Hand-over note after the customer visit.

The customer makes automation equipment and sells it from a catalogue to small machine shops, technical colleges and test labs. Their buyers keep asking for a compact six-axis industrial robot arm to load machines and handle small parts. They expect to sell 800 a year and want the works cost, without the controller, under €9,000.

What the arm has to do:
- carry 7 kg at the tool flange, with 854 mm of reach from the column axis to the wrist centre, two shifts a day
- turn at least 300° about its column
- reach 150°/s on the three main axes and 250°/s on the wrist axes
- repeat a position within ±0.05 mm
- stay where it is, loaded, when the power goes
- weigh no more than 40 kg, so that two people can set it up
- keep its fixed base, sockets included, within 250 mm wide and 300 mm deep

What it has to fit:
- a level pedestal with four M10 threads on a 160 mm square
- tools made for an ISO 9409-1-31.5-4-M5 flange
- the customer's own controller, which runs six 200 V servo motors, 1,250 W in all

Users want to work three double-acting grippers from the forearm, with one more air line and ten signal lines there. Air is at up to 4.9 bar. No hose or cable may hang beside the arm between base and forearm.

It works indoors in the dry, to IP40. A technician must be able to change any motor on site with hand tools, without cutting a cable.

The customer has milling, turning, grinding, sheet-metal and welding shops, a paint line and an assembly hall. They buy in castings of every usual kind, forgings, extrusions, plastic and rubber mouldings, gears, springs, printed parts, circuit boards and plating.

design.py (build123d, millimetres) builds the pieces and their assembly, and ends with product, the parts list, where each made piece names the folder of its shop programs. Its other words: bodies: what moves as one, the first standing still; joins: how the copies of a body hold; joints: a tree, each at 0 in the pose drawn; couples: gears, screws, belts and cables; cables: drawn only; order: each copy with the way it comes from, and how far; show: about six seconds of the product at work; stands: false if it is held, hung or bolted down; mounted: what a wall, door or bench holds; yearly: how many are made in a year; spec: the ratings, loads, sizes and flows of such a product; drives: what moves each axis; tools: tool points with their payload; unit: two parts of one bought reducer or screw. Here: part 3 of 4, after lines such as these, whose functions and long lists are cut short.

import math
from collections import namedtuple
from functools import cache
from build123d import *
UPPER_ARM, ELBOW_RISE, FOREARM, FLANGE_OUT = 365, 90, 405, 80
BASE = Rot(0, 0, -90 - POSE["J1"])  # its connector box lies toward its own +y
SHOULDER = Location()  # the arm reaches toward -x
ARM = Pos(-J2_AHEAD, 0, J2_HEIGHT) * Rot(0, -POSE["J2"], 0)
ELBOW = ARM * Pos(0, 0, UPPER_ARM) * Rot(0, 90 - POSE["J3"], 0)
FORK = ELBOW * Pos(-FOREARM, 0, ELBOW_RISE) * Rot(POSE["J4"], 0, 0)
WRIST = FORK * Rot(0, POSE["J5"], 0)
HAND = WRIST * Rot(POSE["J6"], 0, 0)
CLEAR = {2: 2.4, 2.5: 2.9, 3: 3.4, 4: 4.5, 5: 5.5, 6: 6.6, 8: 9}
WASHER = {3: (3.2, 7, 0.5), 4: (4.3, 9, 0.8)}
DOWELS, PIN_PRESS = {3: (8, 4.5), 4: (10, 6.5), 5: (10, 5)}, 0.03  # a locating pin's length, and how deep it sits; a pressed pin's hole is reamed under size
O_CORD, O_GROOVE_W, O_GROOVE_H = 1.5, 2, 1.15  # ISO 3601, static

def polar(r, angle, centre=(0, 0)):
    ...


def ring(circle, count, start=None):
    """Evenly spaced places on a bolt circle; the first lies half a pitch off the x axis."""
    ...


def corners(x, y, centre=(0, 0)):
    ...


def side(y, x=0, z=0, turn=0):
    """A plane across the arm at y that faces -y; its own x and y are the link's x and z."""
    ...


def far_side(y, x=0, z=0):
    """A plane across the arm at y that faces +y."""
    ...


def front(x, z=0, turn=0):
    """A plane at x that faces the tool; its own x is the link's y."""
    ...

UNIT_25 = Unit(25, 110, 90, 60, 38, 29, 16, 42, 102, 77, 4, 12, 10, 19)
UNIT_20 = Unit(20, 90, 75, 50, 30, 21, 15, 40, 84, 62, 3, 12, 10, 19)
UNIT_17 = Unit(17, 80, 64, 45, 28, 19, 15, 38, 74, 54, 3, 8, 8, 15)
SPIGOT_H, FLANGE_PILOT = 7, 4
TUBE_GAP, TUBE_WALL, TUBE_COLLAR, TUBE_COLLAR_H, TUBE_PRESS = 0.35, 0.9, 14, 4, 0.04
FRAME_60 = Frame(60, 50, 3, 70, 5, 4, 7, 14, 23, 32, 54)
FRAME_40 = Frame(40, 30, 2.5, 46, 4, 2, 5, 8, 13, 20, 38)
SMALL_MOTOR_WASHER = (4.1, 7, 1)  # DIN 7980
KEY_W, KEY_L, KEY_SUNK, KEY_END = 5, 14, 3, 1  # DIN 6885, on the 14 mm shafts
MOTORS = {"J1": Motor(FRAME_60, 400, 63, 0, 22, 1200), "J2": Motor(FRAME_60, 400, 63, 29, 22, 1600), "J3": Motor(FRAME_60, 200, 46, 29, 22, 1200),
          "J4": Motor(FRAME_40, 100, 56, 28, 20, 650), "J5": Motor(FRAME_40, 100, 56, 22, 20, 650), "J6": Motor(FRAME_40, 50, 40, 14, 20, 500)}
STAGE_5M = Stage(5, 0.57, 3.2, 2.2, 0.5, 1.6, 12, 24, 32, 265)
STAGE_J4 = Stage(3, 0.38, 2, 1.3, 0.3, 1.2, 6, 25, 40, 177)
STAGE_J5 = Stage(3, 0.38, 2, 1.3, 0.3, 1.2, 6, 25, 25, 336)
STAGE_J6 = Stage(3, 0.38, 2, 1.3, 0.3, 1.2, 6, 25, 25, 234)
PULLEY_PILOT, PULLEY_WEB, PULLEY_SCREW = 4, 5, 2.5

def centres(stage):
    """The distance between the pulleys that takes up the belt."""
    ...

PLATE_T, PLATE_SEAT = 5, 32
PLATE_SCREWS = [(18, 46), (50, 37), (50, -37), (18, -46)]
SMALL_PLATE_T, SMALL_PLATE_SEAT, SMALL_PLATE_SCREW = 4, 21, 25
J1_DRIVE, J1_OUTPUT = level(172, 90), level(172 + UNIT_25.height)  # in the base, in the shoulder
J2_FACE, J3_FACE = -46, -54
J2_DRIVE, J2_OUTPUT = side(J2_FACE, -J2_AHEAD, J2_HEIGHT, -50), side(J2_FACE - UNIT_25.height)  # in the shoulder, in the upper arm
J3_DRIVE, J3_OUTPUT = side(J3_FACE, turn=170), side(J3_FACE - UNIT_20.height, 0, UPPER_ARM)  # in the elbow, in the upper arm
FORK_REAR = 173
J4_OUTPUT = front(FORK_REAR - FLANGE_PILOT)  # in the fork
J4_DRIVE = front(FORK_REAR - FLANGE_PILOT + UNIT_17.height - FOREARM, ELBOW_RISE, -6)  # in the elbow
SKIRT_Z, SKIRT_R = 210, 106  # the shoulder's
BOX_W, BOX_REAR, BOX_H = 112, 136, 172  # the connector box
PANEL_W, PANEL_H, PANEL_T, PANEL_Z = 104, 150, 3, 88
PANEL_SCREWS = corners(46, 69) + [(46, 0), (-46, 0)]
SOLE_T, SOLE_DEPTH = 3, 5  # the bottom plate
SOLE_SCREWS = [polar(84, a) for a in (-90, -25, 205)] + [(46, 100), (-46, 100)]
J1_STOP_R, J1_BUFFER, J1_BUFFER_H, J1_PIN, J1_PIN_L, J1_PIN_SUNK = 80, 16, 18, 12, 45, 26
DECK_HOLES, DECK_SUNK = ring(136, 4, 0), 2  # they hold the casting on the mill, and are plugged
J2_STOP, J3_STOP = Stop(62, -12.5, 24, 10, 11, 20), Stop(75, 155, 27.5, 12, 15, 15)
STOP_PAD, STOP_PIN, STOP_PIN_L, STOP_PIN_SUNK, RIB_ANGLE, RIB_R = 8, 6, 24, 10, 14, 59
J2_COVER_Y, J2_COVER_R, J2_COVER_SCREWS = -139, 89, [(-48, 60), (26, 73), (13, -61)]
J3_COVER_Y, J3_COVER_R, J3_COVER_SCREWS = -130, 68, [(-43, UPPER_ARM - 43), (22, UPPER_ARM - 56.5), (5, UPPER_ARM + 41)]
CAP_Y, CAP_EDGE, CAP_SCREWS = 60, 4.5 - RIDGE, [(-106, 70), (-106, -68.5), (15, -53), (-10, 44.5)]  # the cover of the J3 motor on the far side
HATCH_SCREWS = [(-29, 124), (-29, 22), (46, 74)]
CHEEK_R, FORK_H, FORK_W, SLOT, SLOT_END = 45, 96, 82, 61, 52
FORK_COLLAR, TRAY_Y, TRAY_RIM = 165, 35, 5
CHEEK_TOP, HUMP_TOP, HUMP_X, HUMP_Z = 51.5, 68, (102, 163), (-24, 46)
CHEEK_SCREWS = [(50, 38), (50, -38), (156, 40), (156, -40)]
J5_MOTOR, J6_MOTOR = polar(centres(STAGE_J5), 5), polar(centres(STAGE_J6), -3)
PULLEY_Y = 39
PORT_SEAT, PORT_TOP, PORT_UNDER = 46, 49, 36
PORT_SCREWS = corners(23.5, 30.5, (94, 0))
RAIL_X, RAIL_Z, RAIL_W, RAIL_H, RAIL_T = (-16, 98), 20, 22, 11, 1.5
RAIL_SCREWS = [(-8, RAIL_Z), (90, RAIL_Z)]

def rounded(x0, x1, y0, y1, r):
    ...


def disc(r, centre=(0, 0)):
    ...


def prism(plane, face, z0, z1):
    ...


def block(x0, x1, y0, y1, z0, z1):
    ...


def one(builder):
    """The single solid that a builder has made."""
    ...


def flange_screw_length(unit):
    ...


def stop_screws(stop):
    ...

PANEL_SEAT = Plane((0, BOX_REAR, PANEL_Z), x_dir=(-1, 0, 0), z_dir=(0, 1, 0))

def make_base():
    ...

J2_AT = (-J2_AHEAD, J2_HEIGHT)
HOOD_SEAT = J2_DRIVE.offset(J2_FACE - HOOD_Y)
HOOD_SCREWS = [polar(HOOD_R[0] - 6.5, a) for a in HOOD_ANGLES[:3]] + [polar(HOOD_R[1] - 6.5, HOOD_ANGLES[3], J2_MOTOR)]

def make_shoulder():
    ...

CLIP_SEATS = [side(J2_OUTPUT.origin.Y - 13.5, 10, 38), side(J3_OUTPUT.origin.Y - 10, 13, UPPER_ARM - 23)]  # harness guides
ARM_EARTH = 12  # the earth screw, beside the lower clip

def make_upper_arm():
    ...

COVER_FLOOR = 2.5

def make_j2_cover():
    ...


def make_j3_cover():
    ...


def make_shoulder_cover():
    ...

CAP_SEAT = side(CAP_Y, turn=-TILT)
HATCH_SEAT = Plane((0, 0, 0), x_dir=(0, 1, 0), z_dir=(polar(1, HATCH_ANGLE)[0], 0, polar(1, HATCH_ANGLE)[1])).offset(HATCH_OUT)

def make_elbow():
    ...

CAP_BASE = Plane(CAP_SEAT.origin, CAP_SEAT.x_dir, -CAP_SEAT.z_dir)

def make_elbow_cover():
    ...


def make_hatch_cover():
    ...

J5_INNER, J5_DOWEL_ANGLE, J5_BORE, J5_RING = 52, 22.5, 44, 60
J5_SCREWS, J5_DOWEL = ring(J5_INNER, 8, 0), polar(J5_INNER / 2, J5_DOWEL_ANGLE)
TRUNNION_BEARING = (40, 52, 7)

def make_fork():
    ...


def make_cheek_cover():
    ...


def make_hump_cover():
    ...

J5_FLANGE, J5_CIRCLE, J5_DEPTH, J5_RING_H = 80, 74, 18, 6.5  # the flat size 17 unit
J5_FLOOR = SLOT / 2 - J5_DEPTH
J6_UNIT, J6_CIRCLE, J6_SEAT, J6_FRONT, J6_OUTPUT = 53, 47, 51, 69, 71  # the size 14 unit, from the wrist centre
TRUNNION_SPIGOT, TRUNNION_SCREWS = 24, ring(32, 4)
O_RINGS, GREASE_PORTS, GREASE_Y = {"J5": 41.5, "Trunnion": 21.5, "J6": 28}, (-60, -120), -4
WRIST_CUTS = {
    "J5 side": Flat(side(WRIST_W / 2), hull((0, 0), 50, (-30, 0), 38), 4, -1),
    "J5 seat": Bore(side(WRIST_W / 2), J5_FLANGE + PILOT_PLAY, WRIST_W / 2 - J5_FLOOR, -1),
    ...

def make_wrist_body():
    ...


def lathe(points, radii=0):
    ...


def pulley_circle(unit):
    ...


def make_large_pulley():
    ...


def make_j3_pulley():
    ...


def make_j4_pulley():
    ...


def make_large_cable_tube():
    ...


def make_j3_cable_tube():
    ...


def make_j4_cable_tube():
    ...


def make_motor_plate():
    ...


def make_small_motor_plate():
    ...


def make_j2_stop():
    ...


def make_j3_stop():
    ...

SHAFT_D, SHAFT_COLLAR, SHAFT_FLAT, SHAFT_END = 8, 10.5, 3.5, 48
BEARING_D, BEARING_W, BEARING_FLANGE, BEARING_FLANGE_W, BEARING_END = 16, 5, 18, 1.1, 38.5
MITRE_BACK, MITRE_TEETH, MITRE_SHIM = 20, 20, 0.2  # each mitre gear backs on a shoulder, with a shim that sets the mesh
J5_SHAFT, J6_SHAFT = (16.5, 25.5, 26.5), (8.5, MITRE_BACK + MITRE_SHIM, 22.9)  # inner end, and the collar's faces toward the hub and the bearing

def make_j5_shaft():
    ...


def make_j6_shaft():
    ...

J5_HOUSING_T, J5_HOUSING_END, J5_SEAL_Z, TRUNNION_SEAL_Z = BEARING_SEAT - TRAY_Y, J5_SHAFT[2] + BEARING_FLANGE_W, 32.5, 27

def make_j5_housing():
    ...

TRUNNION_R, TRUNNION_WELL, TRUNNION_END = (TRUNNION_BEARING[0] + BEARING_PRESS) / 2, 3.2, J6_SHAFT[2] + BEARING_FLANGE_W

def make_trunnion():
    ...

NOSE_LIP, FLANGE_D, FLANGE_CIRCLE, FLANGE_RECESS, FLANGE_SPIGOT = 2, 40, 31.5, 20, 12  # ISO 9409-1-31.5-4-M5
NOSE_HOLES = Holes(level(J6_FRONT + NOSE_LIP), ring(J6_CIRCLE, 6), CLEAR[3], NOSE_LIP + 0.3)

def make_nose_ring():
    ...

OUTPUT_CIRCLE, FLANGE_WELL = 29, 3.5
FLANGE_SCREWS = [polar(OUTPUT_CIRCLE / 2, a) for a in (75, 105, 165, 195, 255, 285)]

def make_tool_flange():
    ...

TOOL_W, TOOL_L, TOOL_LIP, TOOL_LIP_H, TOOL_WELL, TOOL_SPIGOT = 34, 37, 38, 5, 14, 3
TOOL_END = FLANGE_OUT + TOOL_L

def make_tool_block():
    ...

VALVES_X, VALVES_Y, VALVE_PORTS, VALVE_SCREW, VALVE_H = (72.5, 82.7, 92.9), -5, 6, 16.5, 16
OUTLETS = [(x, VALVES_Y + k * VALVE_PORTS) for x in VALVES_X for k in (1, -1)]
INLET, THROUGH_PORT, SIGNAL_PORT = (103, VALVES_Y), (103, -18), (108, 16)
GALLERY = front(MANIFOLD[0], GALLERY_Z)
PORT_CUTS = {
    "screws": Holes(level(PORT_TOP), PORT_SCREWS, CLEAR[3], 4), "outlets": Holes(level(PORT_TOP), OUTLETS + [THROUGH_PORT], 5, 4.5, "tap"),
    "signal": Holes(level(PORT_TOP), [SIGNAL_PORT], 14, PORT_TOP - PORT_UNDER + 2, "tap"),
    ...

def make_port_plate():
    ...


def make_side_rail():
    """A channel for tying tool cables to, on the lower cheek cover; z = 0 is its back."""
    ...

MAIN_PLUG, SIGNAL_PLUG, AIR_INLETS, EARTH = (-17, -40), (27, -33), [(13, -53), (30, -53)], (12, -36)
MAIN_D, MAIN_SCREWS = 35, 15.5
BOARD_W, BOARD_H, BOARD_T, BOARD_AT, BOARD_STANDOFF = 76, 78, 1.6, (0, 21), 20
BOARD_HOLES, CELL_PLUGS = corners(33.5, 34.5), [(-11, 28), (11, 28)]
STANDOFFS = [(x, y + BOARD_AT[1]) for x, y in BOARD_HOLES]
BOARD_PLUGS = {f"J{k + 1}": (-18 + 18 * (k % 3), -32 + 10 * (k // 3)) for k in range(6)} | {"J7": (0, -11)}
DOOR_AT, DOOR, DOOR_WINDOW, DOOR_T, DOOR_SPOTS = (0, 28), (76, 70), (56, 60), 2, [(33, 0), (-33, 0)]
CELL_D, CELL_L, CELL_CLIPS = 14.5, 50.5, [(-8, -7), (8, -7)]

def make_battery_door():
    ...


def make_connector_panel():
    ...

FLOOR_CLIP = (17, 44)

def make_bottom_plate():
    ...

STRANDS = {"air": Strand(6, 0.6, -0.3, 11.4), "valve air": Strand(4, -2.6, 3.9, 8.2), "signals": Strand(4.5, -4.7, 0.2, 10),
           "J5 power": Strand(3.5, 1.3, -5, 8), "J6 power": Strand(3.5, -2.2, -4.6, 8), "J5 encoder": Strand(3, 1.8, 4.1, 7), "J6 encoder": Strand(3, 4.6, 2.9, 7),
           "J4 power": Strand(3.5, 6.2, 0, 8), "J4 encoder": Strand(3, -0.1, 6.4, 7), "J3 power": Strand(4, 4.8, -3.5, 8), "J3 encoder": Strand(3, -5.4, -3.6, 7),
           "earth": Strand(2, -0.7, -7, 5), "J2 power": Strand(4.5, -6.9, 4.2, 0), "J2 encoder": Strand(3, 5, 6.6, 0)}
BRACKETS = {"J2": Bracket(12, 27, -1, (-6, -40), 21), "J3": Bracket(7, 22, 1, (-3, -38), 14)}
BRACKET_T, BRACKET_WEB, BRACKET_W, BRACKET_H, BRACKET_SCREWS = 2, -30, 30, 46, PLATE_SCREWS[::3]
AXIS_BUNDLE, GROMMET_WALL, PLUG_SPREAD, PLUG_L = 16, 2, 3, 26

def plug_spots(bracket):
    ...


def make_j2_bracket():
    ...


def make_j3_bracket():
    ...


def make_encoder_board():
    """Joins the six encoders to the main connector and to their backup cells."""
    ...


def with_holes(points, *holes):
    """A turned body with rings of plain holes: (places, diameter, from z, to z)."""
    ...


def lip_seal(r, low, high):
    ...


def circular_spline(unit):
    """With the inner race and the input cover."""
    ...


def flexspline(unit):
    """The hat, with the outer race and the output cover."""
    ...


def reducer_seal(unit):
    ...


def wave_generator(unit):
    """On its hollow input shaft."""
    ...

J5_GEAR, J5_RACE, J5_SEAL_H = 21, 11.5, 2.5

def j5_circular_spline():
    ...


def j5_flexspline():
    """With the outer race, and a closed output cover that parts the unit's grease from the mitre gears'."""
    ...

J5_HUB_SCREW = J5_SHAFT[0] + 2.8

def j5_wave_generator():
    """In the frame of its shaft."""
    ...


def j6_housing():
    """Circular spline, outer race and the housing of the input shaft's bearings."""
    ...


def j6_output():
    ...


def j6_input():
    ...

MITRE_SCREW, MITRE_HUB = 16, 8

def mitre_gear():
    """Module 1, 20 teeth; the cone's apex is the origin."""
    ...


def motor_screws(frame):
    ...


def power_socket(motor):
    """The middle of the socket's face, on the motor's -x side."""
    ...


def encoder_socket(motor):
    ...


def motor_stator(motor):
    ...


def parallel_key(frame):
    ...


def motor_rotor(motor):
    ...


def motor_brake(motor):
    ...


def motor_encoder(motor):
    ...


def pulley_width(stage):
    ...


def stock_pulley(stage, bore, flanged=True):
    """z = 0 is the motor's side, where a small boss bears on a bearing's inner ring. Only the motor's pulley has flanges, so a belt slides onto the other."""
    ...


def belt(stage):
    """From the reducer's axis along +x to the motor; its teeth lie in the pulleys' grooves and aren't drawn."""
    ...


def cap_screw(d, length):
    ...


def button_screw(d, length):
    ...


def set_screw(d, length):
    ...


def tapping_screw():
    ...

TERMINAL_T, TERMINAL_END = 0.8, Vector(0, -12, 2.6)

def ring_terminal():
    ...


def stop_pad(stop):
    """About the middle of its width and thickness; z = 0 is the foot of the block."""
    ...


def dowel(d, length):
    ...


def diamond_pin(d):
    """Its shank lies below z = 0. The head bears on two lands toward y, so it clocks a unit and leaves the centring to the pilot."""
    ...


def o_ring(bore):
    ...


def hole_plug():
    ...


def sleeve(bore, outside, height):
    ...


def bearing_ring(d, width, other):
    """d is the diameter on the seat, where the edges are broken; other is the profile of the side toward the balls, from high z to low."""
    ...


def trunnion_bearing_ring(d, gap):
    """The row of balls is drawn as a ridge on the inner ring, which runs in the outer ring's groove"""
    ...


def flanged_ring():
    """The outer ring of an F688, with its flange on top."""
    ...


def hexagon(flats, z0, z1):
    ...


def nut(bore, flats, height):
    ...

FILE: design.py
@cache
def push_in(tube):
    """A straight push-in fitting with an M5 stud."""
    r = tube / 2 + 2
    return lathe([(1.2, -3.2), (2.5, -3.2), (2.5, 0), (r, 0), (r, 9), (r - 1.2, 9), (r - 1.2, 11), (r - 0.2, 11), (r - 0.2, 12.5), (tube / 2, 12.5), (tube / 2, 3), (1.2, 3)])


@cache
def bulkhead_union(tube):
    with BuildPart() as part:
        add([lathe([(0, -17), (6, -17), (6, 4), (5, 4), (5, 9), (0, 9)]), hexagon(14, 0, 4)])
        add(prism(Plane.XY, disc(tube / 2), -17, 9), mode=Mode.SUBTRACT)
    return one(part)


SIGNAL_REAR, SIGNAL_H = 14, 19


@cache
def signal_socket():
    """A round receptacle with an M14 x 1 stem."""
    with BuildPart() as part:
        add(lathe([(0, -SIGNAL_REAR), (7, -SIGNAL_REAR), (7, 0), (8.5, 0), (8.5, 9), (10, 9), (10, SIGNAL_H - 1), (9, SIGNAL_H), (5.5, SIGNAL_H), (5.5, SIGNAL_H - 6), (0, SIGNAL_H - 6)]))
        add(prism(Plane.XY, rounded(-10, 10, -10, 10, 3), 0, 3))
    return one(part)


@cache
def signal_insert(poles):
    contacts = ring(7, 8) + ring(2.4, 2, 0) if poles == 10 else ring(8.4, 12) + ring(4.2, 6, 0) + [(0, 0)]
    return with_holes([(0, SIGNAL_H - 6), (5.5, SIGNAL_H - 6), (5.5, SIGNAL_H + 1), (0, SIGNAL_H + 1)], (contacts, 1, SIGNAL_H - 3, SIGNAL_H + 1))


def panel_socket():
    """The same receptacle, with its collar behind the panel and its stem through it; z = 0 is the panel's front."""
    return lathe([(0, -SIGNAL_REAR), (8.5, -SIGNAL_REAR), (8.5, -PANEL_T), (7, -PANEL_T), (7, SIGNAL_H), (5.5, SIGNAL_H), (5.5, SIGNAL_H - 6), (0, SIGNAL_H - 6)])


MAIN_REAR, MAIN_FLANGE = 20, (-PANEL_T - 4, -PANEL_T)


def main_socket():
    r = MAIN_D / 2
    with BuildPart() as part:
        add([lathe([(0, -MAIN_REAR), (16, -MAIN_REAR), (16, -PANEL_T), (r, -PANEL_T), (r, 20), (r - 2, 20), (r - 2, 8), (0, 8)]), prism(Plane.XY, rounded(-20, 20, -20, 20, 4), *MAIN_FLANGE)])
        add([prism(Plane.XY, disc(1.5, at), *MAIN_FLANGE) for at in corners(MAIN_SCREWS, MAIN_SCREWS)], mode=Mode.SUBTRACT)
        add(block(-1.5, 1.5, 13.5, 16, 8, 19))  # key
    return one(part)


@cache
def valve():
    """Ports on z = 0."""
    with BuildPart() as part:
        add(prism(Plane.XY, rounded(-5, 5, -20, 20, 1), -VALVE_H, 0))
        add([prism(Plane.XY, disc(CLEAR[2] / 2, (0, k * VALVE_SCREW)), -VALVE_H, 0) for k in (1, -1)] + [prism(Plane.XY, disc(1, (0, k * VALVE_PORTS)), -6, 0) for k in range(-2, 3)], mode=Mode.SUBTRACT)
    return one(part)


BUSH_H = 4


def harness_bush():
    """It grips the bundle behind J4, and flares where the strands part."""
    r = (UNIT_17.bore + 8.6) / 2
    return lathe([(7, 0), (r, 0), (r, BUSH_H), (10, BUSH_H), (7, 1)])


@cache
def grommet(bore):
    """Split, so that it goes round the bundle; the sheet stands on z = 0."""
    r, w = bore / 2, GROMMET_WALL
    return lathe([(r, -w), (r + w + 1, -w), (r + w + 1, 0), (r + w, 0), (r + w, BRACKET_T), (r + w + 1, BRACKET_T), (r + w + 1, BRACKET_T + w), (r, BRACKET_T + w)])


@cache
def panel_plug(outside, bore=0):
    """A mated pair as one piece, or a union, whose collets hold the air tubes that are drawn only to its faces. Its collar lies on z = 0, and its barb catches under the sheet"""
    r, end, under = outside / 2, PLUG_L / 2, -BRACKET_T - 0.1
    return lathe([(bore / 2, -end), (r, -end), (r, under - 2), (r + 0.5, under), (r, under), (r, 0), (r + 0.7, 0), (r + 0.7, 1), (r, 1), (r, end), (bore / 2, end)])


def backup_cell():
    """In the frame of its clip."""
    x, _, z = clip_centre(CELL_D / 2)
    return prism(side(0), disc(CELL_D / 2, (x, z)), -CELL_L / 2 - CELL_CLIPS[1][0], CELL_L / 2 - CELL_CLIPS[1][0])


CLIP_R, FLOOR_CLIP_R, CLIP_TAB, CLIP_T, CLIP_NUT = 10, 11, 6, 0.8, 5.5


def clip_centre(r):
    return Vector(-r - CLIP_TAB, 0, r + CLIP_T)


@cache
def harness_clip(r, nut=False):
    """A P-clip, with a plain hole or an M3 nut in its foot; its screw is the origin."""
    x, _, z = clip_centre(r)
    with BuildPart() as part:
        add([prism(side(0), disc(r + CLIP_T, (x, z)), -5, 5), block(x, 0, -5, 5, 0, 2 * CLIP_T), prism(Plane.XY, disc(5), 0, 2 * CLIP_T), *[hexagon(6, 0, CLIP_NUT)] * nut])
        add([prism(side(0), disc(r, (x, z)), -5, 5), prism(Plane.XY, disc(1.5 if nut else CLEAR[4] / 2), 0, CLIP_NUT)], mode=Mode.SUBTRACT)
    return one(part)


# ---------------------------------------------------------------- where the pieces go
LINKS = {"base": BASE, "shoulder": SHOULDER, "upper arm": ARM, "elbow": ELBOW, "fork": FORK, "wrist": WRIST, "hand": HAND}
FLIP = Rot(180, 0, 0)


def on(link, plane):
    return LINKS[link] * Location(plane)


def each(frame, spots, z, piece, way=1):
    """A copy at each spot; with way -1 it stands on its head."""
    return [frame * Pos(x, y, z) * (FLIP if way < 0 else Location()) * piece for x, y in spots]


# The four hollow joints: unit, the link with the motor and its seat, the driven link and its seat
Hollow = namedtuple("Hollow", "unit housing drive driven output")

HOLLOW = {"J1": Hollow(UNIT_25, "base", J1_DRIVE, "shoulder", J1_OUTPUT), "J2": Hollow(UNIT_25, "shoulder", J2_DRIVE, "upper arm", J2_OUTPUT),
          "J3": Hollow(UNIT_20, "elbow", J3_DRIVE, "upper arm", J3_OUTPUT), "J4": Hollow(UNIT_17, "elbow", J4_DRIVE, "fork", J4_OUTPUT)}
DRIVE = {j: on(h.housing, h.drive) for j, h in HOLLOW.items()}
FLANGE_AT = {j: on(h.driven, h.output) for j, h in HOLLOW.items()}
FLEX = {j: FLANGE_AT[j] * Pos(0, 0, -h.unit.height) for j, h in HOLLOW.items()}
STUB = {j: DRIVE[j] * Pos(0, 0, -h.unit.stub) for j, h in HOLLOW.items()}
LARGE, SMALL = ("J1", "J2", "J3"), ("J4", "J5", "J6")
STAGES = {**dict.fromkeys(LARGE, STAGE_5M), "J4": STAGE_J4, "J5": STAGE_J5, "J6": STAGE_J6}
PLATE = {**{j: DRIVE[j] * Pos(0, 0, -PLATE_SEAT - PLATE_T) for j in LARGE}, "J4": DRIVE["J4"] * Pos(centres(STAGE_J4), 0, -SMALL_PLATE_SEAT - SMALL_PLATE_T),
         "J5": on("fork", far_side(TRAY_Y, *J5_MOTOR)), "J6": on("fork", side(-TRAY_Y, *J6_MOTOR))}
MOTOR_TURN = {"J1": 0, "J2": -90, "J3": 0, "J4": -90, "J5": -90, "J6": 90}  # so that the sockets face their leads
MOTOR = {j: PLATE[j] * Pos(centres(STAGE_5M) * (j in LARGE), 0) * Rot(0, 0, turn) for j, turn in MOTOR_TURN.items()}
MOTOR_PULLEY = {j: MOTOR[j] * Pos(0, 0, MOTORS[j].frame.shaft_l - pulley_width(STAGES[j])) for j in MOTORS}
SMALL_SLOTS = [(0, SMALL_PLATE_SCREW), (0, -SMALL_PLATE_SCREW)]
J5_SIDE, J6_SIDE, NOSE_AT, TOOL_AT = on("fork", far_side(0)), on("wrist", side(0)), on("wrist", front(0)), on("hand", front(0))
J6_INPUT = NOSE_AT * Rot(0, 0, 180 / MITRE_TEETH)
CHEEK_SEAT, HUMP_SEAT = on("fork", far_side(FORK_W / 2)), on("fork", side(-FORK_W / 2))
RAIL_SEAT = HUMP_SEAT * Pos(0, 0, CHEEK_TOP - FORK_W / 2)
PANEL = on("base", PANEL_SEAT)
BOARD = on("base", side(BOX_REAR + PANEL_T - BOARD_STANDOFF, 0, PANEL_Z + BOARD_AT[1]))
HOOD = on("shoulder", HOOD_SEAT)
STOPS = {"J2": (on("shoulder", side(J2_FACE, *J2_AT)), J2_STOP), "J3": (on("elbow", side(J3_FACE)), J3_STOP)}
J1_BUFFER_AT, FLOOR_CLIP_AT = SHOULDER * Pos(-J1_STOP_R, 0, SKIRT_Z) * FLIP, BASE * Pos(*FLOOR_CLIP, SOLE_DEPTH)
BRACKET_AT = {j: PLATE[j] * Pos(0, 0, -WASHER[4][2]) * FLIP for j in BRACKETS}
DOOR_SEAT = PANEL * Pos(*DOOR_AT, PANEL_T)
CELL_AT = [DOOR_SEAT * Pos(*at) * FLIP * Rot(0, 0, turn) for at, turn in zip(CELL_CLIPS, (-90, 90))]
WRIST_DOWELS = [on("wrist", side(J5_FLOOR)) * Pos(J5_CIRCLE / 2, 0) * FLIP, NOSE_AT * Pos(J6_CIRCLE / 2, 0, J6_SEAT), on("fork", side(SLOT / 2)) * Pos(*J5_DOWEL) * Rot(0, 0, J5_DOWEL_ANGLE)]
GREASE_AT = [on("wrist", WRIST_CUTS[f"grease port {k}"].seat) * Pos(0, 0, -0.5) for k in (1, 2)]
PANEL_EARTH_AT, ARM_EARTH_AT = PANEL * Pos(*EARTH) * FLIP, on("upper arm", CLIP_SEATS[0]) * Pos(ARM_EARTH, 0)
BEARINGS = [place for frame, ends in ((J5_SIDE, J5_SHAFT), (J6_SIDE, J6_SHAFT)) for place in (frame * Pos(0, 0, ends[2] + BEARING_W) * FLIP, frame * Pos(0, 0, BEARING_END - BEARING_W))]


def belt_place(j):
    """On the reducer's axis, level with the middle of the motor's pulley."""
    seat = DRIVE[j] if j in DRIVE else {"J5": J5_SIDE, "J6": on("fork", side(0))}[j]
    x, y, z = (seat.inverse() * MOTOR_PULLEY[j] * Pos(0, 0, pulley_width(STAGES[j]) / 2)).position
    return seat * Pos(0, 0, z) * Rot(0, 0, math.degrees(math.atan2(y, x)))


def on_flat(frame, z, flat, d, length):
    """A set screw whose tip bears on a shaft's flat or key."""
    return frame * Pos(flat + length, 0, z) * Rot(0, 90, 0) * set_screw(d, length)


def flange_screws(j):
    u = HOLLOW[j].unit
    return each(FLEX[j], ring(u.outer, u.screws), u.ring_h, cap_screw(u.thread, flange_screw_length(u)), -1)


def spline_screws(j):
    u = HOLLOW[j].unit
    return each(DRIVE[j], ring(u.inner, u.screws), -u.wall, cap_screw(u.thread, 16), -1)


def pulley_screws(j):
    return each(STUB[j], ring(pulley_circle(HOLLOW[j].unit), 4), -PULLEY_WEB, cap_screw(PULLEY_SCREW, 10), -1)


def flange_bolts(j):
    f = MOTORS[j].frame
    return each(MOTOR[j], motor_screws(f), -f.flange_h - (0 if j in LARGE else SMALL_MOTOR_WASHER[2]), cap_screw(f.thread, 12 if j in LARGE else 10), -1)


def plate_fixing(j, piece, raised, under_head=0):
    """The washers or screws that clamp a motor plate in its slots; the wrist's plates are screwed from the pulley's side."""
    if j in ("J5", "J6"):
        return each(PLATE[j], SMALL_SLOTS, SMALL_PLATE_T + raised, piece)
    return [PLATE[j] * Pos(*at, -raised - under_head * (j in BRACKETS and at in BRACKET_SCREWS)) * FLIP * piece for at in (PLATE_SCREWS if j in LARGE else SMALL_SLOTS)]


def unit_dowels(j):
    """One clocks the circular spline to the housing, the other the output flange to the driven link."""
    u = HOLLOW[j].unit
    return [DRIVE[j] * Pos(u.inner / 2, 0) * diamond_pin(u.thread), FLANGE_AT[j] * Pos(u.outer / 2, 0) * FLIP * diamond_pin(u.thread)]


def stop_pads(frame, stop):
    return [frame * Rot(0, 0, stop.angle + way * stop.reach) * Pos(math.sqrt(stop.r ** 2 - STOP_PAD ** 2), -way * STOP_PAD / 2) * stop_pad(stop) for way in (1, -1)]


def plugs(kind, bore=0):
    """On both brackets, the plugs of the strands of one kind."""
    return [BRACKET_AT[j] * Pos(*at, BRACKET_H) * panel_plug(STRANDS[name].plug, bore) for j, bracket in BRACKETS.items() for name, at in plug_spots(bracket).items() if strand_kind(name) == kind]


def strand_kind(name):
    return name[3:] if name[0] == "J" else name


# ---------------------------------------------------------------- harness
def place_of(frame, at=(0, 0, 0)):
    return (frame * Pos(at)).position


def way_of(frame, along=(0, 0, 1)):
    return (place_of(frame, along) - frame.position).normalized()


def stop(link, at, along, frame=None):
    """A point of a cable and its direction there, in its link's frame or in another."""
    frame = frame or LINKS[link]
    return link, place_of(frame, at), way_of(frame, along)


X, Y, Z = Vector(1, 0, 0), Vector(0, 1, 0), Vector(0, 0, 1)
CLIP_AT = [seat.from_local_coords(clip_centre(CLIP_R)) for seat in CLIP_SEATS]


def through(j, link):
    """The bundle's way through a bracket, from the joint's axis: on-axis grommet, plugs, and back through the second grommet."""
    frame, (x, y), way, top = BRACKET_AT[j], BRACKETS[j].grip, BRACKETS[j].way, BRACKET_H + PLUG_L / 2
    points = [((0, 0, BRACKET_T), Z), ((0, 0, top - PLUG_L), Z), ((0, 0, top), Z), ((x, y, top), -Z), ((x, y, BRACKET_H - BRACKET_T - GROMMET_WALL), -Z)]
    names = ("axis", *("plugs in", "plugs out")[::way], "neck", "grip")
    return dict([(f"{j} {name}", stop(link, at, along * way, frame)) for name, (at, along) in zip(names, points)][::way])


# The bundle is gripped at the floor clip, at the brackets and in the fork's bush, with each joint at mid-travel; the upper arm's clips only guide it.
# It twists over 0.41 m for J1, 0.56 m for J2 and J3 together and 0.40 m for J4, which is 480 degrees a metre at most; the strands are greased robot wire for 600.
TRUNK = {
    "floor": stop("base", clip_centre(FLOOR_CLIP_R) + Y * 12, -Y, FLOOR_CLIP_AT), "J1 bend": stop("base", clip_centre(FLOOR_CLIP_R) - Y * 12, -Y, FLOOR_CLIP_AT), "J1 foot": stop("base", (0, 0, 49), Z), "J1 in": stop("base", (0, 0, 130), Z),
    "J1 out": stop("shoulder", (0, 0, 226), Z), "skirt": stop("shoulder", (7, 6, 260), (0.3, 0.2, 1)), "ramp": stop("shoulder", (12, 12, 290), (-0.15, 0.1, 1)),
    "crest": stop("shoulder", (50, -44, 20), (-1, 0, -0.05), BRACKET_AT["J2"]), "J2 bend": stop("shoulder", (18, -42, 18), -X, BRACKET_AT["J2"]), **through("J2", "shoulder"),
    "J2 out": stop("upper arm", (0, -91, 0), -Y), "duct foot": stop("upper arm", (-4, -112, 22), Z), "clip 1": stop("upper arm", CLIP_AT[0], Z), "duct": stop("upper arm", (-22, -116, 180), Z),
    "clip 2": stop("upper arm", CLIP_AT[1] - Y, Z), "J3 in": stop("upper arm", (0, -92, UPPER_ARM), Y), **through("J3", "elbow"),
    "heel": stop("elbow", (-24, -32, 20), (-1, 0.4, -0.1), BRACKET_AT["J3"]), "rear": stop("elbow", (-42, 0, 19), Y, BRACKET_AT["J3"]), "top": stop("elbow", (-10, 42, 18), (1, 0.7, 0), BRACKET_AT["J3"]),
    "waist": stop("elbow", (-90, -1, 86), (-1, 0, 0.15)), "J4 in": stop("elbow", (-165, 0, ELBOW_RISE), -X), "J4 out": stop("fork", (FORK_REAR - FLANGE_PILOT - TUBE_COLLAR_H, 0, 0), -X)}
LAY = {"duct": -50, "clip 2": -50, "J3 axis": -50, "J3 neck": 75, "waist": -30, "J4 in": -30}  # degrees by which the bundle is turned at a point, to line up with what comes next


def along_trunk(strand, last):
    """The strand's points beside the others. They fan out at the plugs, and each turns back in a half circle of its own."""
    (_, u, v, _), across, before, stops = STRANDS[strand], way_of(BASE, Z), TRUNK["floor"][2], {}
    for name, (link, at, along) in TRUNK.items():
        if before.cross(along).length > 0.001:
            across = across.rotate(Axis((0, 0, 0), before.cross(along)), before.get_angle(along))
        across = way_of(BRACKET_AT[name[:2]], X) if "plugs" in name else across.rotate(Axis((0, 0, 0), along), LAY.get(name, 0))
        at += (across * u + along.cross(across) * v) * (PLUG_SPREAD if "plugs" in name else 1)
        if before.dot(along) < -0.99:
            span = at - previous
            stops[f"{name[:2]} loop"] = link, previous + span / 2 + before * span.length / 2, span.normalized()
        stops[name], previous, before = (link, at, along), at, along
        if name == last:
            return stops


def from_panel(at, behind, pin=(0, 0)):
    return [stop("base", (at[0] + pin[0], at[1] + pin[1], PANEL_T - behind), -Z, PANEL)]


def from_board(plug):
    x, y = BOARD_PLUGS[plug]
    return [stop("base", (x, y, BOARD_T + 6), Z, BOARD), stop("base", (x, y - 16, BOARD_T + 18), -Y, BOARD), stop("base", (x * 0.6, 92, 36), (0, -0.8, -0.6))]


def to_socket(j, socket):
    return [stop(MOTOR_LINK[j], socket(MOTORS[j]), X, MOTOR[j])]


def cable(d, finish, *runs):
    return {"d": d, "finish": finish, "through": [[link, list(at), list(along)] for run in runs for link, at, along in run]}


def routed(strand, finish, start, last, *tail):
    """A strand along the trunk as far as last, as one cable from each plug's face to the next."""
    runs = [list(start)]
    for name, point in along_trunk(strand, last).items():
        runs += [[]] * name.endswith("plugs out")
        runs[-1] = [*runs[-1], point]
    return [cable(STRANDS[strand].d, finish, run, *(tail if run is runs[-1] else ())) for run in runs]


def power(j, pin, last, *tail):
    return routed(f"{j} power", "orange rubber", from_panel(MAIN_PLUG, MAIN_REAR, pin), last, tail, to_socket(j, power_socket))


def encoder(j, last, *tail):
    return routed(f"{j} encoder", "black rubber", from_board(j), last, tail, to_socket(j, encoder_socket))


MOTOR_LINK = {**{j: h.housing for j, h in HOLLOW.items()}, "J5": "fork", "J6": "fork"}
PINS = ring(20, 6)
# Supply, all from the controller, through the main socket except for the valve rail, which uses the signal socket:
#   motor rails, 200 V three-phase, one amplifier and one cable a motor: J1 and J2 2.8 A (8.4 A peak), J3 1.6 A (4.8), J4 and J5 0.9 A (2.7), J6 0.6 A (1.8)
#   brake rail, 24 V 1.5 A, from the controller's brake outputs: two more cores in the power cables of J2 and J3 (0.3 A each) and of J4, J5 and J6 (0.25 A each)
#   encoder rail, 5 V 0.6 A, and six serial pairs: main socket to board plug J7, then plugs J1 to J6 to the encoders; two 3.6 V cells on the board keep their counts
#   valve rail, 24 V 0.3 A, from the controller's hand outputs: in the signal cable with the ten user lines, then a lead to each valve
#   earth: main socket to the screw on the panel, which is bolted to a bare face of the base; a lead of its own to the upper arm; a core in each power cable to the motor and its link
# The rails' fuses and the motors' overload protection are the controller's, and so is the stop button, which cuts the motor rails and the brake rail on two channels.
CABLES = [
    cable(4.5, "orange rubber", from_panel(MAIN_PLUG, MAIN_REAR, PINS[0]), [stop("base", (22, 70, 45), (0.2, -0.7, -0.2)), stop("base", (24, 39, 56), (0.2, -0.7, 0.9)), stop("base", (14, 14, 78), (-0.7, -0.1, 0.4))], to_socket("J1", power_socket)),
    cable(3, "black rubber", from_board("J1"), [stop("base", (-22, 44, 36), -Y), stop("base", (-13, 22, 53), (0.7, 0, 0.7))], to_socket("J1", encoder_socket)),
    *routed("J2 power", "orange rubber", from_panel(MAIN_PLUG, MAIN_REAR, PINS[1]), "J2 neck", [stop("shoulder", (-16, -43, 83), (0.3, -0.2, 0.8), BRACKET_AT["J2"]), stop("shoulder", (40, -43, 78), (0.8, 0, -0.5), BRACKET_AT["J2"]),
            stop("shoulder", power_socket(MOTORS["J2"]) + (1.5, 0, -5), Z, MOTOR["J2"])]),
    *encoder("J2", "J2 neck", stop("shoulder", (9, -43, 81), (0.9, -0.1, 0.2), BRACKET_AT["J2"]), stop("shoulder", (43, -35, 94), (1, -0.2, 0.5), BRACKET_AT["J2"])),
    *power("J3", PINS[2], "J3 axis", stop("elbow", (14, -2, 24), (0.7, 0.1, 0.7), BRACKET_AT["J3"])),
    *encoder("J3", "J3 axis", stop("elbow", (-1, -24, 27), (0.9, -0.3, 0.3), BRACKET_AT["J3"]), stop("elbow", (22, -16, 52), (0.3, 0.4, 0.9), BRACKET_AT["J3"])),
    *power("J4", PINS[3], "J3 axis", stop("elbow", (-30, 8, 34), (-0.5, 0.1, 0.9)), stop("elbow", (-113, 31, 52), (-0.8, 0.2, 0))),
    *encoder("J4", "J3 axis", stop("elbow", (-21, 6, 31), (-0.8, 0.6, 0.4)), stop("elbow", (-63, 29, 56), (-0.8, 0.4, 0.3))),
    *power("J5", PINS[4], "J4 out", stop("fork", (154, -14, -14), (0.4, -0.3, -0.9)), stop("fork", (142, -10, -32), (-1, 0.4, 0.2))),
    *encoder("J5", "J4 out", stop("fork", (153, -22, -3), (0.2, -0.4, -0.8)), stop("fork", (141, -33, -17), (-0.6, -0.7, 0))),
    *power("J6", PINS[5], "J4 out", stop("fork", (142, -1, -19), (-1, 0.1, -0.6)), stop("fork", (126, 0, -26), (-1, 0, -0.2)), stop("fork", (97, -5, -35), (-0.9, -0.3, -0.6))),
    *encoder("J6", "J4 out", stop("fork", (147, 24, -17), (-0.2, -0.3, -1)), stop("fork", (122, 23, -29), (-0.9, 0, -0.2)), stop("fork", (91, 27, -30), (-1, 0.2, -0.1))),
    *routed("air", "blue plastic", from_panel(AIR_INLETS[0], 17), "J4 out", [stop("fork", (137, -10, -20), (-0.5, -0.5, -0.7)), stop("fork", (126, -16, -26), (-1, -0.3, -0.1)),
          stop("fork", (*THROUGH_PORT, -6), Z), stop("fork", (*THROUGH_PORT, PORT_UNDER - 12.5), Z)]),
    *routed("valve air", "blue plastic", from_panel(AIR_INLETS[1], 17), "J4 out", [stop("fork", (143, 1, -12), (-0.5, -0.2, -0.8)), stop("fork", (125, -2, -21), (-1, -0.1, -0.1)),
          stop("fork", (*INLET, -6), Z), stop("fork", (*INLET, PORT_UNDER - 12.5), Z)]),
    *routed("signals", "grey rubber", from_panel(SIGNAL_PLUG, SIGNAL_REAR), "J4 out", [stop("fork", (146, 5, -12), (-1, 0.3, -0.4)), stop("fork", (124, 11, -19), (-0.8, 0.3, -0.4)),
          stop("fork", (104, SIGNAL_PORT[1], -6), Z), stop("fork", (104, SIGNAL_PORT[1], PORT_TOP - SIGNAL_REAR), Z)]),
    *[cable(1.5, "black rubber", [stop("fork", (105, SIGNAL_PORT[1] + 5, PORT_TOP - SIGNAL_REAR), -Z), stop("fork", (99, 21.5, 30 - 2 * k), -X), stop("fork", (x, VALVES_Y + 20, 30 - 2 * k), -Y)]) for k, x in enumerate(VALVES_X)],
    cable(5, "black rubber", from_panel(MAIN_PLUG, MAIN_REAR), [stop("base", (4, 95, 82), (-0.2, 0, 1)), stop("base", (*BOARD_PLUGS["J7"], BOARD_T + 6), -Z, BOARD)]),
    cable(2, "green rubber", from_panel(MAIN_PLUG, MAIN_REAR, (13, 0)), [stop("base", (-5, 110, 58), (-0.7, -0.1, 0.8)), stop("base", (-13, 117, 67), (-0.1, 0.6, 0.6)), stop("base", TERMINAL_END, Y, PANEL_EARTH_AT)]),
    *routed("earth", "green rubber", [stop("base", TERMINAL_END, -Y, PANEL_EARTH_AT), stop("base", (-12, 120, 76), (-0.1, -0.8, 0)), stop("base", (-11, 98, 50), (-0.2, -0.5, -0.9))], "J2 out",
            [stop("upper arm", (15, -104, 14), (1, -0.1, 1)), stop("upper arm", TERMINAL_END, Y, ARM_EARTH_AT)]),
    *[cable(1.5, "red rubber", [stop("base", clip_centre(CELL_D / 2) + Y * (CELL_CLIPS[1][0] - CELL_L / 2), -Y, frame), *(stop("base", *point) for point in lead), stop("base", (*plug, -6), Z, BOARD)])
      for frame, plug, lead in zip(CELL_AT, CELL_PLUGS[::-1], ([((31, 130, 107), (-0.2, -0.1, 1)), ((27, 130, 129), (-0.6, 0.2, 1))], [((-30, 131, 129), (0.3, 0, 1))]))]]


if __name__ == "__main__":
    washer3, washer4 = sleeve(*WASHER[3]), sleeve(*WASHER[4])
    inner_ring, outer_ring, key = bearing_ring(SHAFT_D, BEARING_W, [(5.3, BEARING_W), (5.3, 0)]), flanged_ring(), parallel_key(FRAME_60)
    trunnion_bearing = J6_SIDE * Pos(0, 0, SLOT / 2)
    assembly = Compound(children=[
        BASE * make_base(),  # Base-1
        SHOULDER * make_shoulder(),  # Shoulder-1
        ARM * make_upper_arm(),  # Upper arm-1
        ELBOW * make_elbow(),  # Elbow housing-1
        FORK * make_fork(),  # Forearm fork-1
        WRIST * make_wrist_body(),  # Wrist body-1
        NOSE_AT * make_nose_ring(),  # Nose ring-1
        TOOL_AT * make_tool_flange(),  # Tool flange-1
        TOOL_AT * make_tool_block(),  # Tool block-1
        SHOULDER * make_shoulder_cover(),  # Shoulder cover-1
        ARM * make_j2_cover(),  # J2 cover-1
        ARM * make_j3_cover(),  # J3 cover-1
        on("elbow", CAP_BASE) * make_elbow_cover(),  # Elbow cover-1
        on("elbow", HATCH_SEAT) * make_hatch_cover(),  # Hatch cover-1
        CHEEK_SEAT * make_cheek_cover(),  # Cheek cover-1
        HUMP_SEAT * make_hump_cover(),  # Hump cover-1
        RAIL_SEAT * Pos(0, RAIL_Z) * make_side_rail(),  # Side rail-1
        BASE * Pos(0, 0, SOLE_DEPTH - SOLE_T) * make_bottom_plate(),  # Bottom plate-1
        *each(HOOD, HOOD_SCREWS, -COVER_FLOOR, cap_screw(4, 10), -1),  # Cover screw
        *each(on("upper arm", side(J2_COVER_Y)), J2_COVER_SCREWS, COVER_FLOOR, cap_screw(4, 10)),  # Cover screw
        *each(on("upper arm", side(J3_COVER_Y)), J3_COVER_SCREWS, COVER_FLOOR, cap_screw(4, 10)),  # Cover screw
        *each(on("elbow", CAP_SEAT), CAP_SCREWS, -COVER_FLOOR, cap_screw(4, 10), -1),  # Cover screw
        *each(on("elbow", HATCH_SEAT), HATCH_SCREWS, COVER_FLOOR, cap_screw(3, 8)),  # Hatch screw
        *[screw for seat in (CHEEK_SEAT, HUMP_SEAT) for screw in each(seat, CHEEK_SCREWS, COVER_FLOOR, cap_screw(3, 8))],  # Cheek screw
        *each(RAIL_SEAT, RAIL_SCREWS, RAIL_T, tapping_screw()),  # Rail screw
        *each(BASE, [*SOLE_SCREWS, FLOOR_CLIP], SOLE_DEPTH - SOLE_T, button_screw(3, 8), -1),  # Bottom screw
        *[DRIVE[j] * circular_spline(UNIT_25) for j in ("J1", "J2")],  # Large circular spline
        *[FLEX[j] * flexspline(UNIT_25) for j in ("J1", "J2")],  # Large flexspline
        *[FLEX[j] * reducer_seal(UNIT_25) for j in ("J1", "J2")],  # Large reducer seal
        *[DRIVE[j] * wave_generator(UNIT_25) for j in ("J1", "J2")],  # Large wave generator
        *[STUB[j] * make_large_pulley() for j in ("J1", "J2")],  # Large pulley
        *[FLANGE_AT[j] * make_large_cable_tube() for j in ("J1", "J2")],  # Large cable tube
        DRIVE["J3"] * circular_spline(UNIT_20),  # J3 circular spline-1
        FLEX["J3"] * flexspline(UNIT_20),  # J3 flexspline-1
        FLEX["J3"] * reducer_seal(UNIT_20),  # J3 reducer seal-1
        DRIVE["J3"] * wave_generator(UNIT_20),  # J3 wave generator-1
        STUB["J3"] * make_j3_pulley(),  # J3 pulley-1
        FLANGE_AT["J3"] * make_j3_cable_tube(),  # J3 cable tube-1
        DRIVE["J4"] * circular_spline(UNIT_17),  # J4 circular spline-1
        FLEX["J4"] * flexspline(UNIT_17),  # J4 flexspline-1
        FLEX["J4"] * reducer_seal(UNIT_17),  # J4 reducer seal-1
        DRIVE["J4"] * wave_generator(UNIT_17),  # J4 wave generator-1
        STUB["J4"] * make_j4_pulley(),  # J4 pulley-1
        FLANGE_AT["J4"] * make_j4_cable_tube(),  # J4 cable tube-1
        *flange_screws("J1") + flange_screws("J2"),  # Large flange screw
        *spline_screws("J1") + spline_screws("J2"),  # Large spline screw
        *flange_screws("J3"),  # J3 flange screw
        *flange_screws("J4"),  # Small flange screw
        *spline_screws("J3") + spline_screws("J4"),  # Small spline screw
        *[screw for j in HOLLOW for screw in pulley_screws(j)],  # Pulley screw
        *unit_dowels("J1") + unit_dowels("J2"),  # Large dowel
        *unit_dowels("J3") + unit_dowels("J4"),  # Small dowel
        *[place * diamond_pin(3) for place in WRIST_DOWELS],  # Small dowel
        *each(BASE, DECK_HOLES, J1_DRIVE.origin.Z - DECK_SUNK, hole_plug()),  # Deck plug
        MOTOR["J1"] * motor_stator(MOTORS["J1"]),  # J1 stator-1
        MOTOR["J1"] * motor_rotor(MOTORS["J1"]),  # J1 rotor-1
        MOTOR["J1"] * motor_encoder(MOTORS["J1"]),  # J1 encoder-1
        MOTOR["J2"] * motor_stator(MOTORS["J2"]),  # J2 stator-1
        MOTOR["J2"] * motor_rotor(MOTORS["J2"]),  # J2 rotor-1
        MOTOR["J2"] * motor_brake(MOTORS["J2"]),  # J2 brake-1
        MOTOR["J2"] * motor_encoder(MOTORS["J2"]),  # J2 encoder-1
        MOTOR["J3"] * motor_stator(MOTORS["J3"]),  # J3 stator-1
        MOTOR["J3"] * motor_rotor(MOTORS["J3"]),  # J3 rotor-1
        MOTOR["J3"] * motor_brake(MOTORS["J3"]),  # J3 brake-1
        MOTOR["J3"] * motor_encoder(MOTORS["J3"]),  # J3 encoder-1
        MOTOR["J4"] * motor_stator(MOTORS["J4"]),  # J4 stator-1
        MOTOR["J4"] * motor_rotor(MOTORS["J4"]),  # J4 rotor-1
        MOTOR["J4"] * motor_brake(MOTORS["J4"]),  # J4 brake-1
        MOTOR["J4"] * motor_encoder(MOTORS["J4"]),  # J4 encoder-1
        MOTOR["J5"] * motor_stator(MOTORS["J5"]),  # J5 stator-1
        MOTOR["J5"] * motor_rotor(MOTORS["J5"]),  # J5 rotor-1
        MOTOR["J5"] * motor_brake(MOTORS["J5"]),  # J5 brake-1
        MOTOR["J5"] * motor_encoder(MOTORS["J5"]),  # J5 encoder-1
        MOTOR["J6"] * motor_stator(MOTORS["J6"]),  # J6 stator-1
        MOTOR["J6"] * motor_rotor(MOTORS["J6"]),  # J6 rotor-1
        MOTOR["J6"] * motor_brake(MOTORS["J6"]),  # J6 brake-1
        MOTOR["J6"] * motor_encoder(MOTORS["J6"]),  # J6 encoder-1
        *[PLATE[j] * make_motor_plate() for j in LARGE],  # Motor plate
        *[screw for j in LARGE for screw in flange_bolts(j)],  # Motor screw
        *[MOTOR_PULLEY[j] * stock_pulley(STAGE_5M, FRAME_60.shaft) for j in LARGE],  # Motor pulley
        *[MOTOR[j] * key for j in LARGE],  # Motor key
        *[on_flat(MOTOR_PULLEY[j], pulley_width(STAGE_5M) / 2, FRAME_60.shaft / 2 - KEY_SUNK + KEY_W, 4, 6) for j in LARGE],  # Pulley set screw
        *[washer for j in LARGE for washer in plate_fixing(j, washer4, 0)],  # Plate washer
        *[screw for j in LARGE for screw in plate_fixing(j, cap_screw(4, 16), WASHER[4][2], BRACKET_T)],  # Plate screw
        *[belt_place(j) * belt(STAGE_5M) for j in LARGE],  # Main belt
        *[PLATE[j] * make_small_motor_plate() for j in SMALL],  # Small motor plate
        *[screw for j in SMALL for screw in flange_bolts(j)],  # Small motor screw
        *[washer for j in SMALL for washer in each(MOTOR[j], motor_screws(FRAME_40), -FRAME_40.flange_h, sleeve(*SMALL_MOTOR_WASHER), -1)],  # Small motor washer
        *[MOTOR_PULLEY[j] * stock_pulley(STAGE_J5, SHAFT_D) for j in SMALL],  # Small pulley
        *[on_flat(MOTOR_PULLEY[j], pulley_width(STAGE_J5) / 2, SHAFT_FLAT, 3, 5) for j in SMALL],  # Small set screw
        *[washer for j in SMALL for washer in plate_fixing(j, washer3, 0)],  # Small plate washer
        *[screw for j in SMALL for screw in plate_fixing(j, cap_screw(3, 10), WASHER[3][2])],  # Small plate screw
        belt_place("J4") * belt(STAGE_J4),  # J4 belt-1
        belt_place("J5") * belt(STAGE_J5),  # J5 belt-1
        belt_place("J6") * belt(STAGE_J6),  # J6 belt-1
        on("fork", side(SLOT / 2)) * j5_circular_spline(),  # J5 circular spline-1
        on("wrist", side(SLOT / 2)) * j5_flexspline(),  # J5 flexspline-1
        on("wrist", side(SLOT / 2)) * lip_seal(J5_RING / 2, J5_RING_H, J5_RING_H + J5_SEAL_H),  # J5 reducer seal-1
        J5_SIDE * j5_wave_generator(),  # J5 wave generator-1
        *each(on("wrist", side(SLOT / 2)), ring(J5_CIRCLE, 8), J5_RING_H, cap_screw(3, 16), -1),  # J5 flange screw
        J5_SIDE * make_j5_housing(),  # J5 bearing housing-1
        *each(J5_SIDE, J5_SCREWS, TRAY_Y + J5_HOUSING_T, cap_screw(3, 12)),  # J5 spline screw
        J5_SIDE * make_j5_shaft(),  # J5 shaft-1
        J6_SIDE * make_j6_shaft(),  # J6 shaft-1
        *[place * inner_ring for place in BEARINGS],  # Shaft bearing inner ring
        *[place * outer_ring for place in BEARINGS],  # Shaft bearing outer ring
        *[frame * Pos(0, 0, PULLEY_Y) * stock_pulley(STAGE_J5, SHAFT_D, False) for frame in (J5_SIDE, J6_SIDE)],  # Wrist pulley
        *[on_flat(frame, PULLEY_Y + pulley_width(STAGE_J5) / 2, SHAFT_FLAT, 3, 5) for frame in (J5_SIDE, J6_SIDE)],  # Small set screw
        *[on_flat(frame, z, SHAFT_FLAT, 3, 5) for frame, z in ((J5_SIDE, J5_HUB_SCREW), (J6_SIDE, MITRE_SCREW), (J6_INPUT, MITRE_SCREW))],  # Small set screw
        J6_SIDE * make_trunnion(),  # Trunnion-1
        *each(J6_SIDE, TRUNNION_SCREWS, BEARING_END - TRUNNION_WELL, cap_screw(3, 10)),  # Trunnion screw

        trunnion_bearing * trunnion_bearing_ring(TRUNNION_BEARING[0], 0),  # Trunnion bearing inner ring-1
        trunnion_bearing * trunnion_bearing_ring(TRUNNION_BEARING[1], 0.05),  # Trunnion bearing outer ring-1
        *[frame * mitre_gear() for frame in (J6_SIDE, J6_INPUT)],  # Mitre gear
        *[frame * Pos(0, 0, MITRE_BACK) * sleeve(SHAFT_D + 0.1, 14, MITRE_SHIM) for frame in (J6_SIDE, J6_INPUT)],  # Mitre shim
        J5_SIDE * Pos(0, 0, J5_SEAL_Z) * o_ring(O_RINGS["J5"]),  # J5 O-ring-1
        J6_SIDE * Pos(0, 0, TRUNNION_SEAL_Z) * o_ring(O_RINGS["Trunnion"]),  # Trunnion O-ring-1
        NOSE_AT * Pos(0, 0, J6_SEAT - O_GROOVE_H / 2) * o_ring(O_RINGS["J6"]),  # J6 O-ring-1
        *[place * set_screw(5, 4) for place in GREASE_AT],  # Grease plug
        NOSE_AT * j6_housing(),  # J6 circular spline-1
        TOOL_AT * j6_output(),  # J6 flexspline-1
        J6_INPUT * j6_input(),  # J6 wave generator-1
        *each(NOSE_AT, NOSE_HOLES.spots, J6_FRONT + NOSE_LIP, cap_screw(3, 25)),  # Nose screw
        *each(TOOL_AT, FLANGE_SCREWS, FLANGE_OUT - FLANGE_WELL, cap_screw(3, 10)),  # Tool flange screw
        *each(TOOL_AT, ring(FLANGE_CIRCLE, 4), TOOL_END - TOOL_WELL, cap_screw(5, 30)),  # Tool screw
        TOOL_AT * Pos(FLANGE_CIRCLE / 2, 0, FLANGE_OUT - DOWELS[5][1]) * dowel(5, DOWELS[5][0]),  # Tool dowel-1
        J1_BUFFER_AT * sleeve(J1_PIN - 0.2, J1_BUFFER, J1_BUFFER_H),  # J1 buffer-1
        J1_BUFFER_AT * Pos(0, 0, -J1_PIN_SUNK) * dowel(J1_PIN, J1_PIN_L),  # J1 stop pin-1
        STOPS["J2"][0] * make_j2_stop(),  # J2 stop block-1
        STOPS["J3"][0] * make_j3_stop(),  # J3 stop block-1
        *stop_pads(*STOPS["J2"]),  # J2 stop pad
        *stop_pads(*STOPS["J3"]),  # J3 stop pad
        *each(STOPS["J2"][0], stop_screws(J2_STOP), J2_STOP.height, cap_screw(6, 30)),  # J2 stop bolt
        *each(STOPS["J3"][0], stop_screws(J3_STOP), J3_STOP.height, cap_screw(6, 25)),  # J3 stop bolt
        *[frame * Pos(*polar(place.r, place.angle), -STOP_PIN_SUNK) * dowel(STOP_PIN, STOP_PIN_L) for frame, place in STOPS.values()],  # Stop dowel
        *[on("upper arm", seat) * harness_clip(CLIP_R) for seat in CLIP_SEATS],  # Harness clip
        *[on("upper arm", seat) * Pos(0, 0, 2 * CLIP_T) * button_screw(4, 6) for seat in CLIP_SEATS],  # Clip screw
        BRACKET_AT["J2"] * make_j2_bracket(),  # J2 harness bracket-1
        BRACKET_AT["J3"] * make_j3_bracket(),  # J3 harness bracket-1
        *[frame * grommet(AXIS_BUNDLE) for frame in BRACKET_AT.values()],  # Axis grommet
        BRACKET_AT["J2"] * Pos(*BRACKETS["J2"].grip, BRACKET_H - BRACKET_T) * grommet(BRACKETS["J2"].bundle),  # J2 grommet-1
        BRACKET_AT["J3"] * Pos(*BRACKETS["J3"].grip, BRACKET_H - BRACKET_T) * grommet(BRACKETS["J3"].bundle),  # J3 grommet-1
        FLOOR_CLIP_AT * harness_clip(FLOOR_CLIP_R, True),  # Floor clip-1
        FLANGE_AT["J4"] * Pos(0, 0, TUBE_COLLAR_H + 0.1) * harness_bush(),  # Harness bush-1
        *plugs("air", 4),  # Large air union
        *plugs("valve air", 2.5),  # Air union
        *plugs("signals"),  # Signal plug
        *plugs("power"),  # Power plug
        *plugs("encoder"),  # Encoder plug
        *plugs("earth"),  # Earth plug
        *[place * ring_terminal() for place in (PANEL_EARTH_AT, ARM_EARTH_AT)],  # Earth terminal
        ARM_EARTH_AT * Pos(0, 0, TERMINAL_T) * button_screw(4, 6),  # Arm earth screw-1
        FORK * make_port_plate(),  # Port plate-1
        *each(FORK, PORT_SCREWS, PORT_TOP, button_screw(3, 8)),  # Port plate screw
        *each(FORK, OUTLETS, PORT_TOP, push_in(4)) + each(FORK, [INLET], PORT_UNDER, push_in(4), -1),  # Air fitting
        *each(FORK, [THROUGH_PORT], PORT_TOP, push_in(6)) + each(FORK, [THROUGH_PORT], PORT_UNDER, push_in(6), -1),  # Large air fitting
        on("fork", GALLERY) * Pos(VALVES_Y, 0) * set_screw(5, 4),  # Gallery plug-1
        *each(FORK, [(x, VALVES_Y) for x in VALVES_X], PORT_UNDER, valve()),  # Solenoid valve
        *each(FORK, PORT_CUTS["valve screws"].spots, PORT_UNDER - VALVE_H, cap_screw(2, 20), -1),  # Valve screw
        FORK * Pos(*SIGNAL_PORT, PORT_TOP) * signal_socket(),  # Signal socket-1
        FORK * Pos(*SIGNAL_PORT, PORT_TOP) * signal_insert(10),  # Signal socket insert-1
        PANEL * Pos(*SIGNAL_PLUG, PANEL_T) * panel_socket(),  # Panel socket-1
        PANEL * Pos(*SIGNAL_PLUG, PANEL_T) * signal_insert(19),  # Panel socket insert-1
        PANEL * make_connector_panel(),  # Connector panel-1
        *each(PANEL, PANEL_SCREWS, PANEL_T, button_screw(4, 8)),  # Panel screw
        DOOR_SEAT * make_battery_door(),  # Battery door-1
        *each(DOOR_SEAT, DOOR_SPOTS, DOOR_T, button_screw(3, 5)),  # Door screw
        *[place * backup_cell() for place in CELL_AT],  # Backup cell
        *[place * harness_clip(CELL_D / 2, True) for place in CELL_AT],  # Cell clip
        *each(DOOR_SEAT, CELL_CLIPS, DOOR_T, button_screw(3, 8)),  # Cell clip screw
        PANEL * Pos(*SIGNAL_PLUG, PANEL_T) * nut(14, 17, 3),  # Socket nut-1
        PANEL * Pos(*MAIN_PLUG, PANEL_T) * main_socket(),  # Main socket-1
        *each(PANEL, corners(MAIN_SCREWS, MAIN_SCREWS, MAIN_PLUG), PANEL_T, button_screw(3, 8)),  # Main socket screw
        PANEL * Pos(*AIR_INLETS[0], PANEL_T) * bulkhead_union(6),  # Air inlet-1
        PANEL * Pos(*AIR_INLETS[1], PANEL_T) * bulkhead_union(4),  # Valve air inlet-1
        *each(PANEL, AIR_INLETS, -3, nut(12, 14, 3)),  # Air inlet nut
        PANEL_EARTH_AT * Pos(0, 0, TERMINAL_T) * button_screw(4, 12),  # Earth screw-1
        *[PANEL * Pos(*EARTH, PANEL_T + 3.2 * k) * nut(4, 7, 3.2) for k in (0, 1)],  # Earth nut
        *each(PANEL, STANDOFFS, PANEL_T, sleeve(3, 4.2, BOARD_STANDOFF), -1),  # Board standoff
        BOARD * make_encoder_board(),  # Encoder board-1
        *each(BOARD, BOARD_HOLES, BOARD_T, button_screw(3, 8)),  # Board screw
    ])


# ---------------------------------------------------------------- the product
def copies(piece, count, first=1):
    return [f"{piece}-{k}" for k in range(first, first + count)]


def shared(piece, among, j, count=1):
    """Joint j's copies of a piece that several joints have."""
    return copies(piece, count, 1 + count * list(among).index(j))


def unit_part(j, part):
    return f"Large {part}-{j[1]}" if j in ("J1", "J2") else f"{j} {part}-1"


def unit_screws(j, part):
    u = HOLLOW[j].unit
    size = "Large" if u is UNIT_25 else "J3" if (j, part) == ("J3", "flange") else "Small"
    return copies(f"{size} {part} screw", u.screws, 13 if j == "J2" or (j, part) == ("J4", "spline") else 1)


def unit_dowel(j, part):
    return f"{'Large' if j in ('J1', 'J2') else 'Small'} dowel-{1 + 2 * (j in ('J2', 'J4')) + (part == 'flange')}"


def bracket_plugs(j):
    """The copies on one bracket; those of J2 come first."""
    kinds = {k: [strand_kind(name) for name in plug_spots(bracket)] for k, bracket in BRACKETS.items()}
    return [c for kind, name in PLUG_NAMES.items() for c in copies(name, kinds[j].count(kind), 1 + (j == "J3") * kinds["J2"].count(kind))]


def grommets(j):
    return [*shared("Axis grommet", BRACKETS, j), f"{j} grommet-1"]


def motor_parts(j):
    return [f"{j} {part}-1" for part in ("stator", "brake", "encoder") if part != "brake" or MOTORS[j].brake]


def kit(j):
    """The copies round a motor."""
    if j in LARGE:
        names, among, counts = ("Motor plate", "Motor screw", "Motor pulley", "Pulley set screw", "Plate washer", "Plate screw"), LARGE, (1, 4, 1, 1, 4, 4)
    else:
        names, among, counts = ("Small motor plate", "Small motor screw", "Small pulley", "Small set screw", "Small plate washer", "Small plate screw"), SMALL, (1, 2, 1, 1, 2, 2)
    parts = {key: shared(name, among, j, count) for key, name, count in zip(("plate", "screws", "pulley", "set screw", "washers", "plate screws"), names, counts)}
    parts |= {"belt": [f"Main belt-{j[1]}" if j in LARGE else f"{j} belt-1"], "key": shared("Motor key", LARGE, j) if j in LARGE else [], "spring washers": [] if j in LARGE else shared("Small motor washer", SMALL, j, 2)}
    return parts | {"bracket": [f"{j} harness bracket-1", *grommets(j), *bracket_plugs(j)] if j in BRACKETS else []}


def motor_side(j):
    """What stays with the link that carries motor j."""
    fixed = motor_parts(j) + [c for key in ("plate", "screws", "spring washers", "washers", "plate screws", "bracket", "belt") for c in kit(j)[key]]
    return fixed + ([unit_part(j, "circular spline"), *unit_screws(j, "spline"), unit_dowel(j, "spline")] if j in HOLLOW else [])


def driven_side(j):
    return [*(unit_part(j, part) for part in ("flexspline", "reducer seal", "cable tube")), *unit_screws(j, "flange"), unit_dowel(j, "flange")]
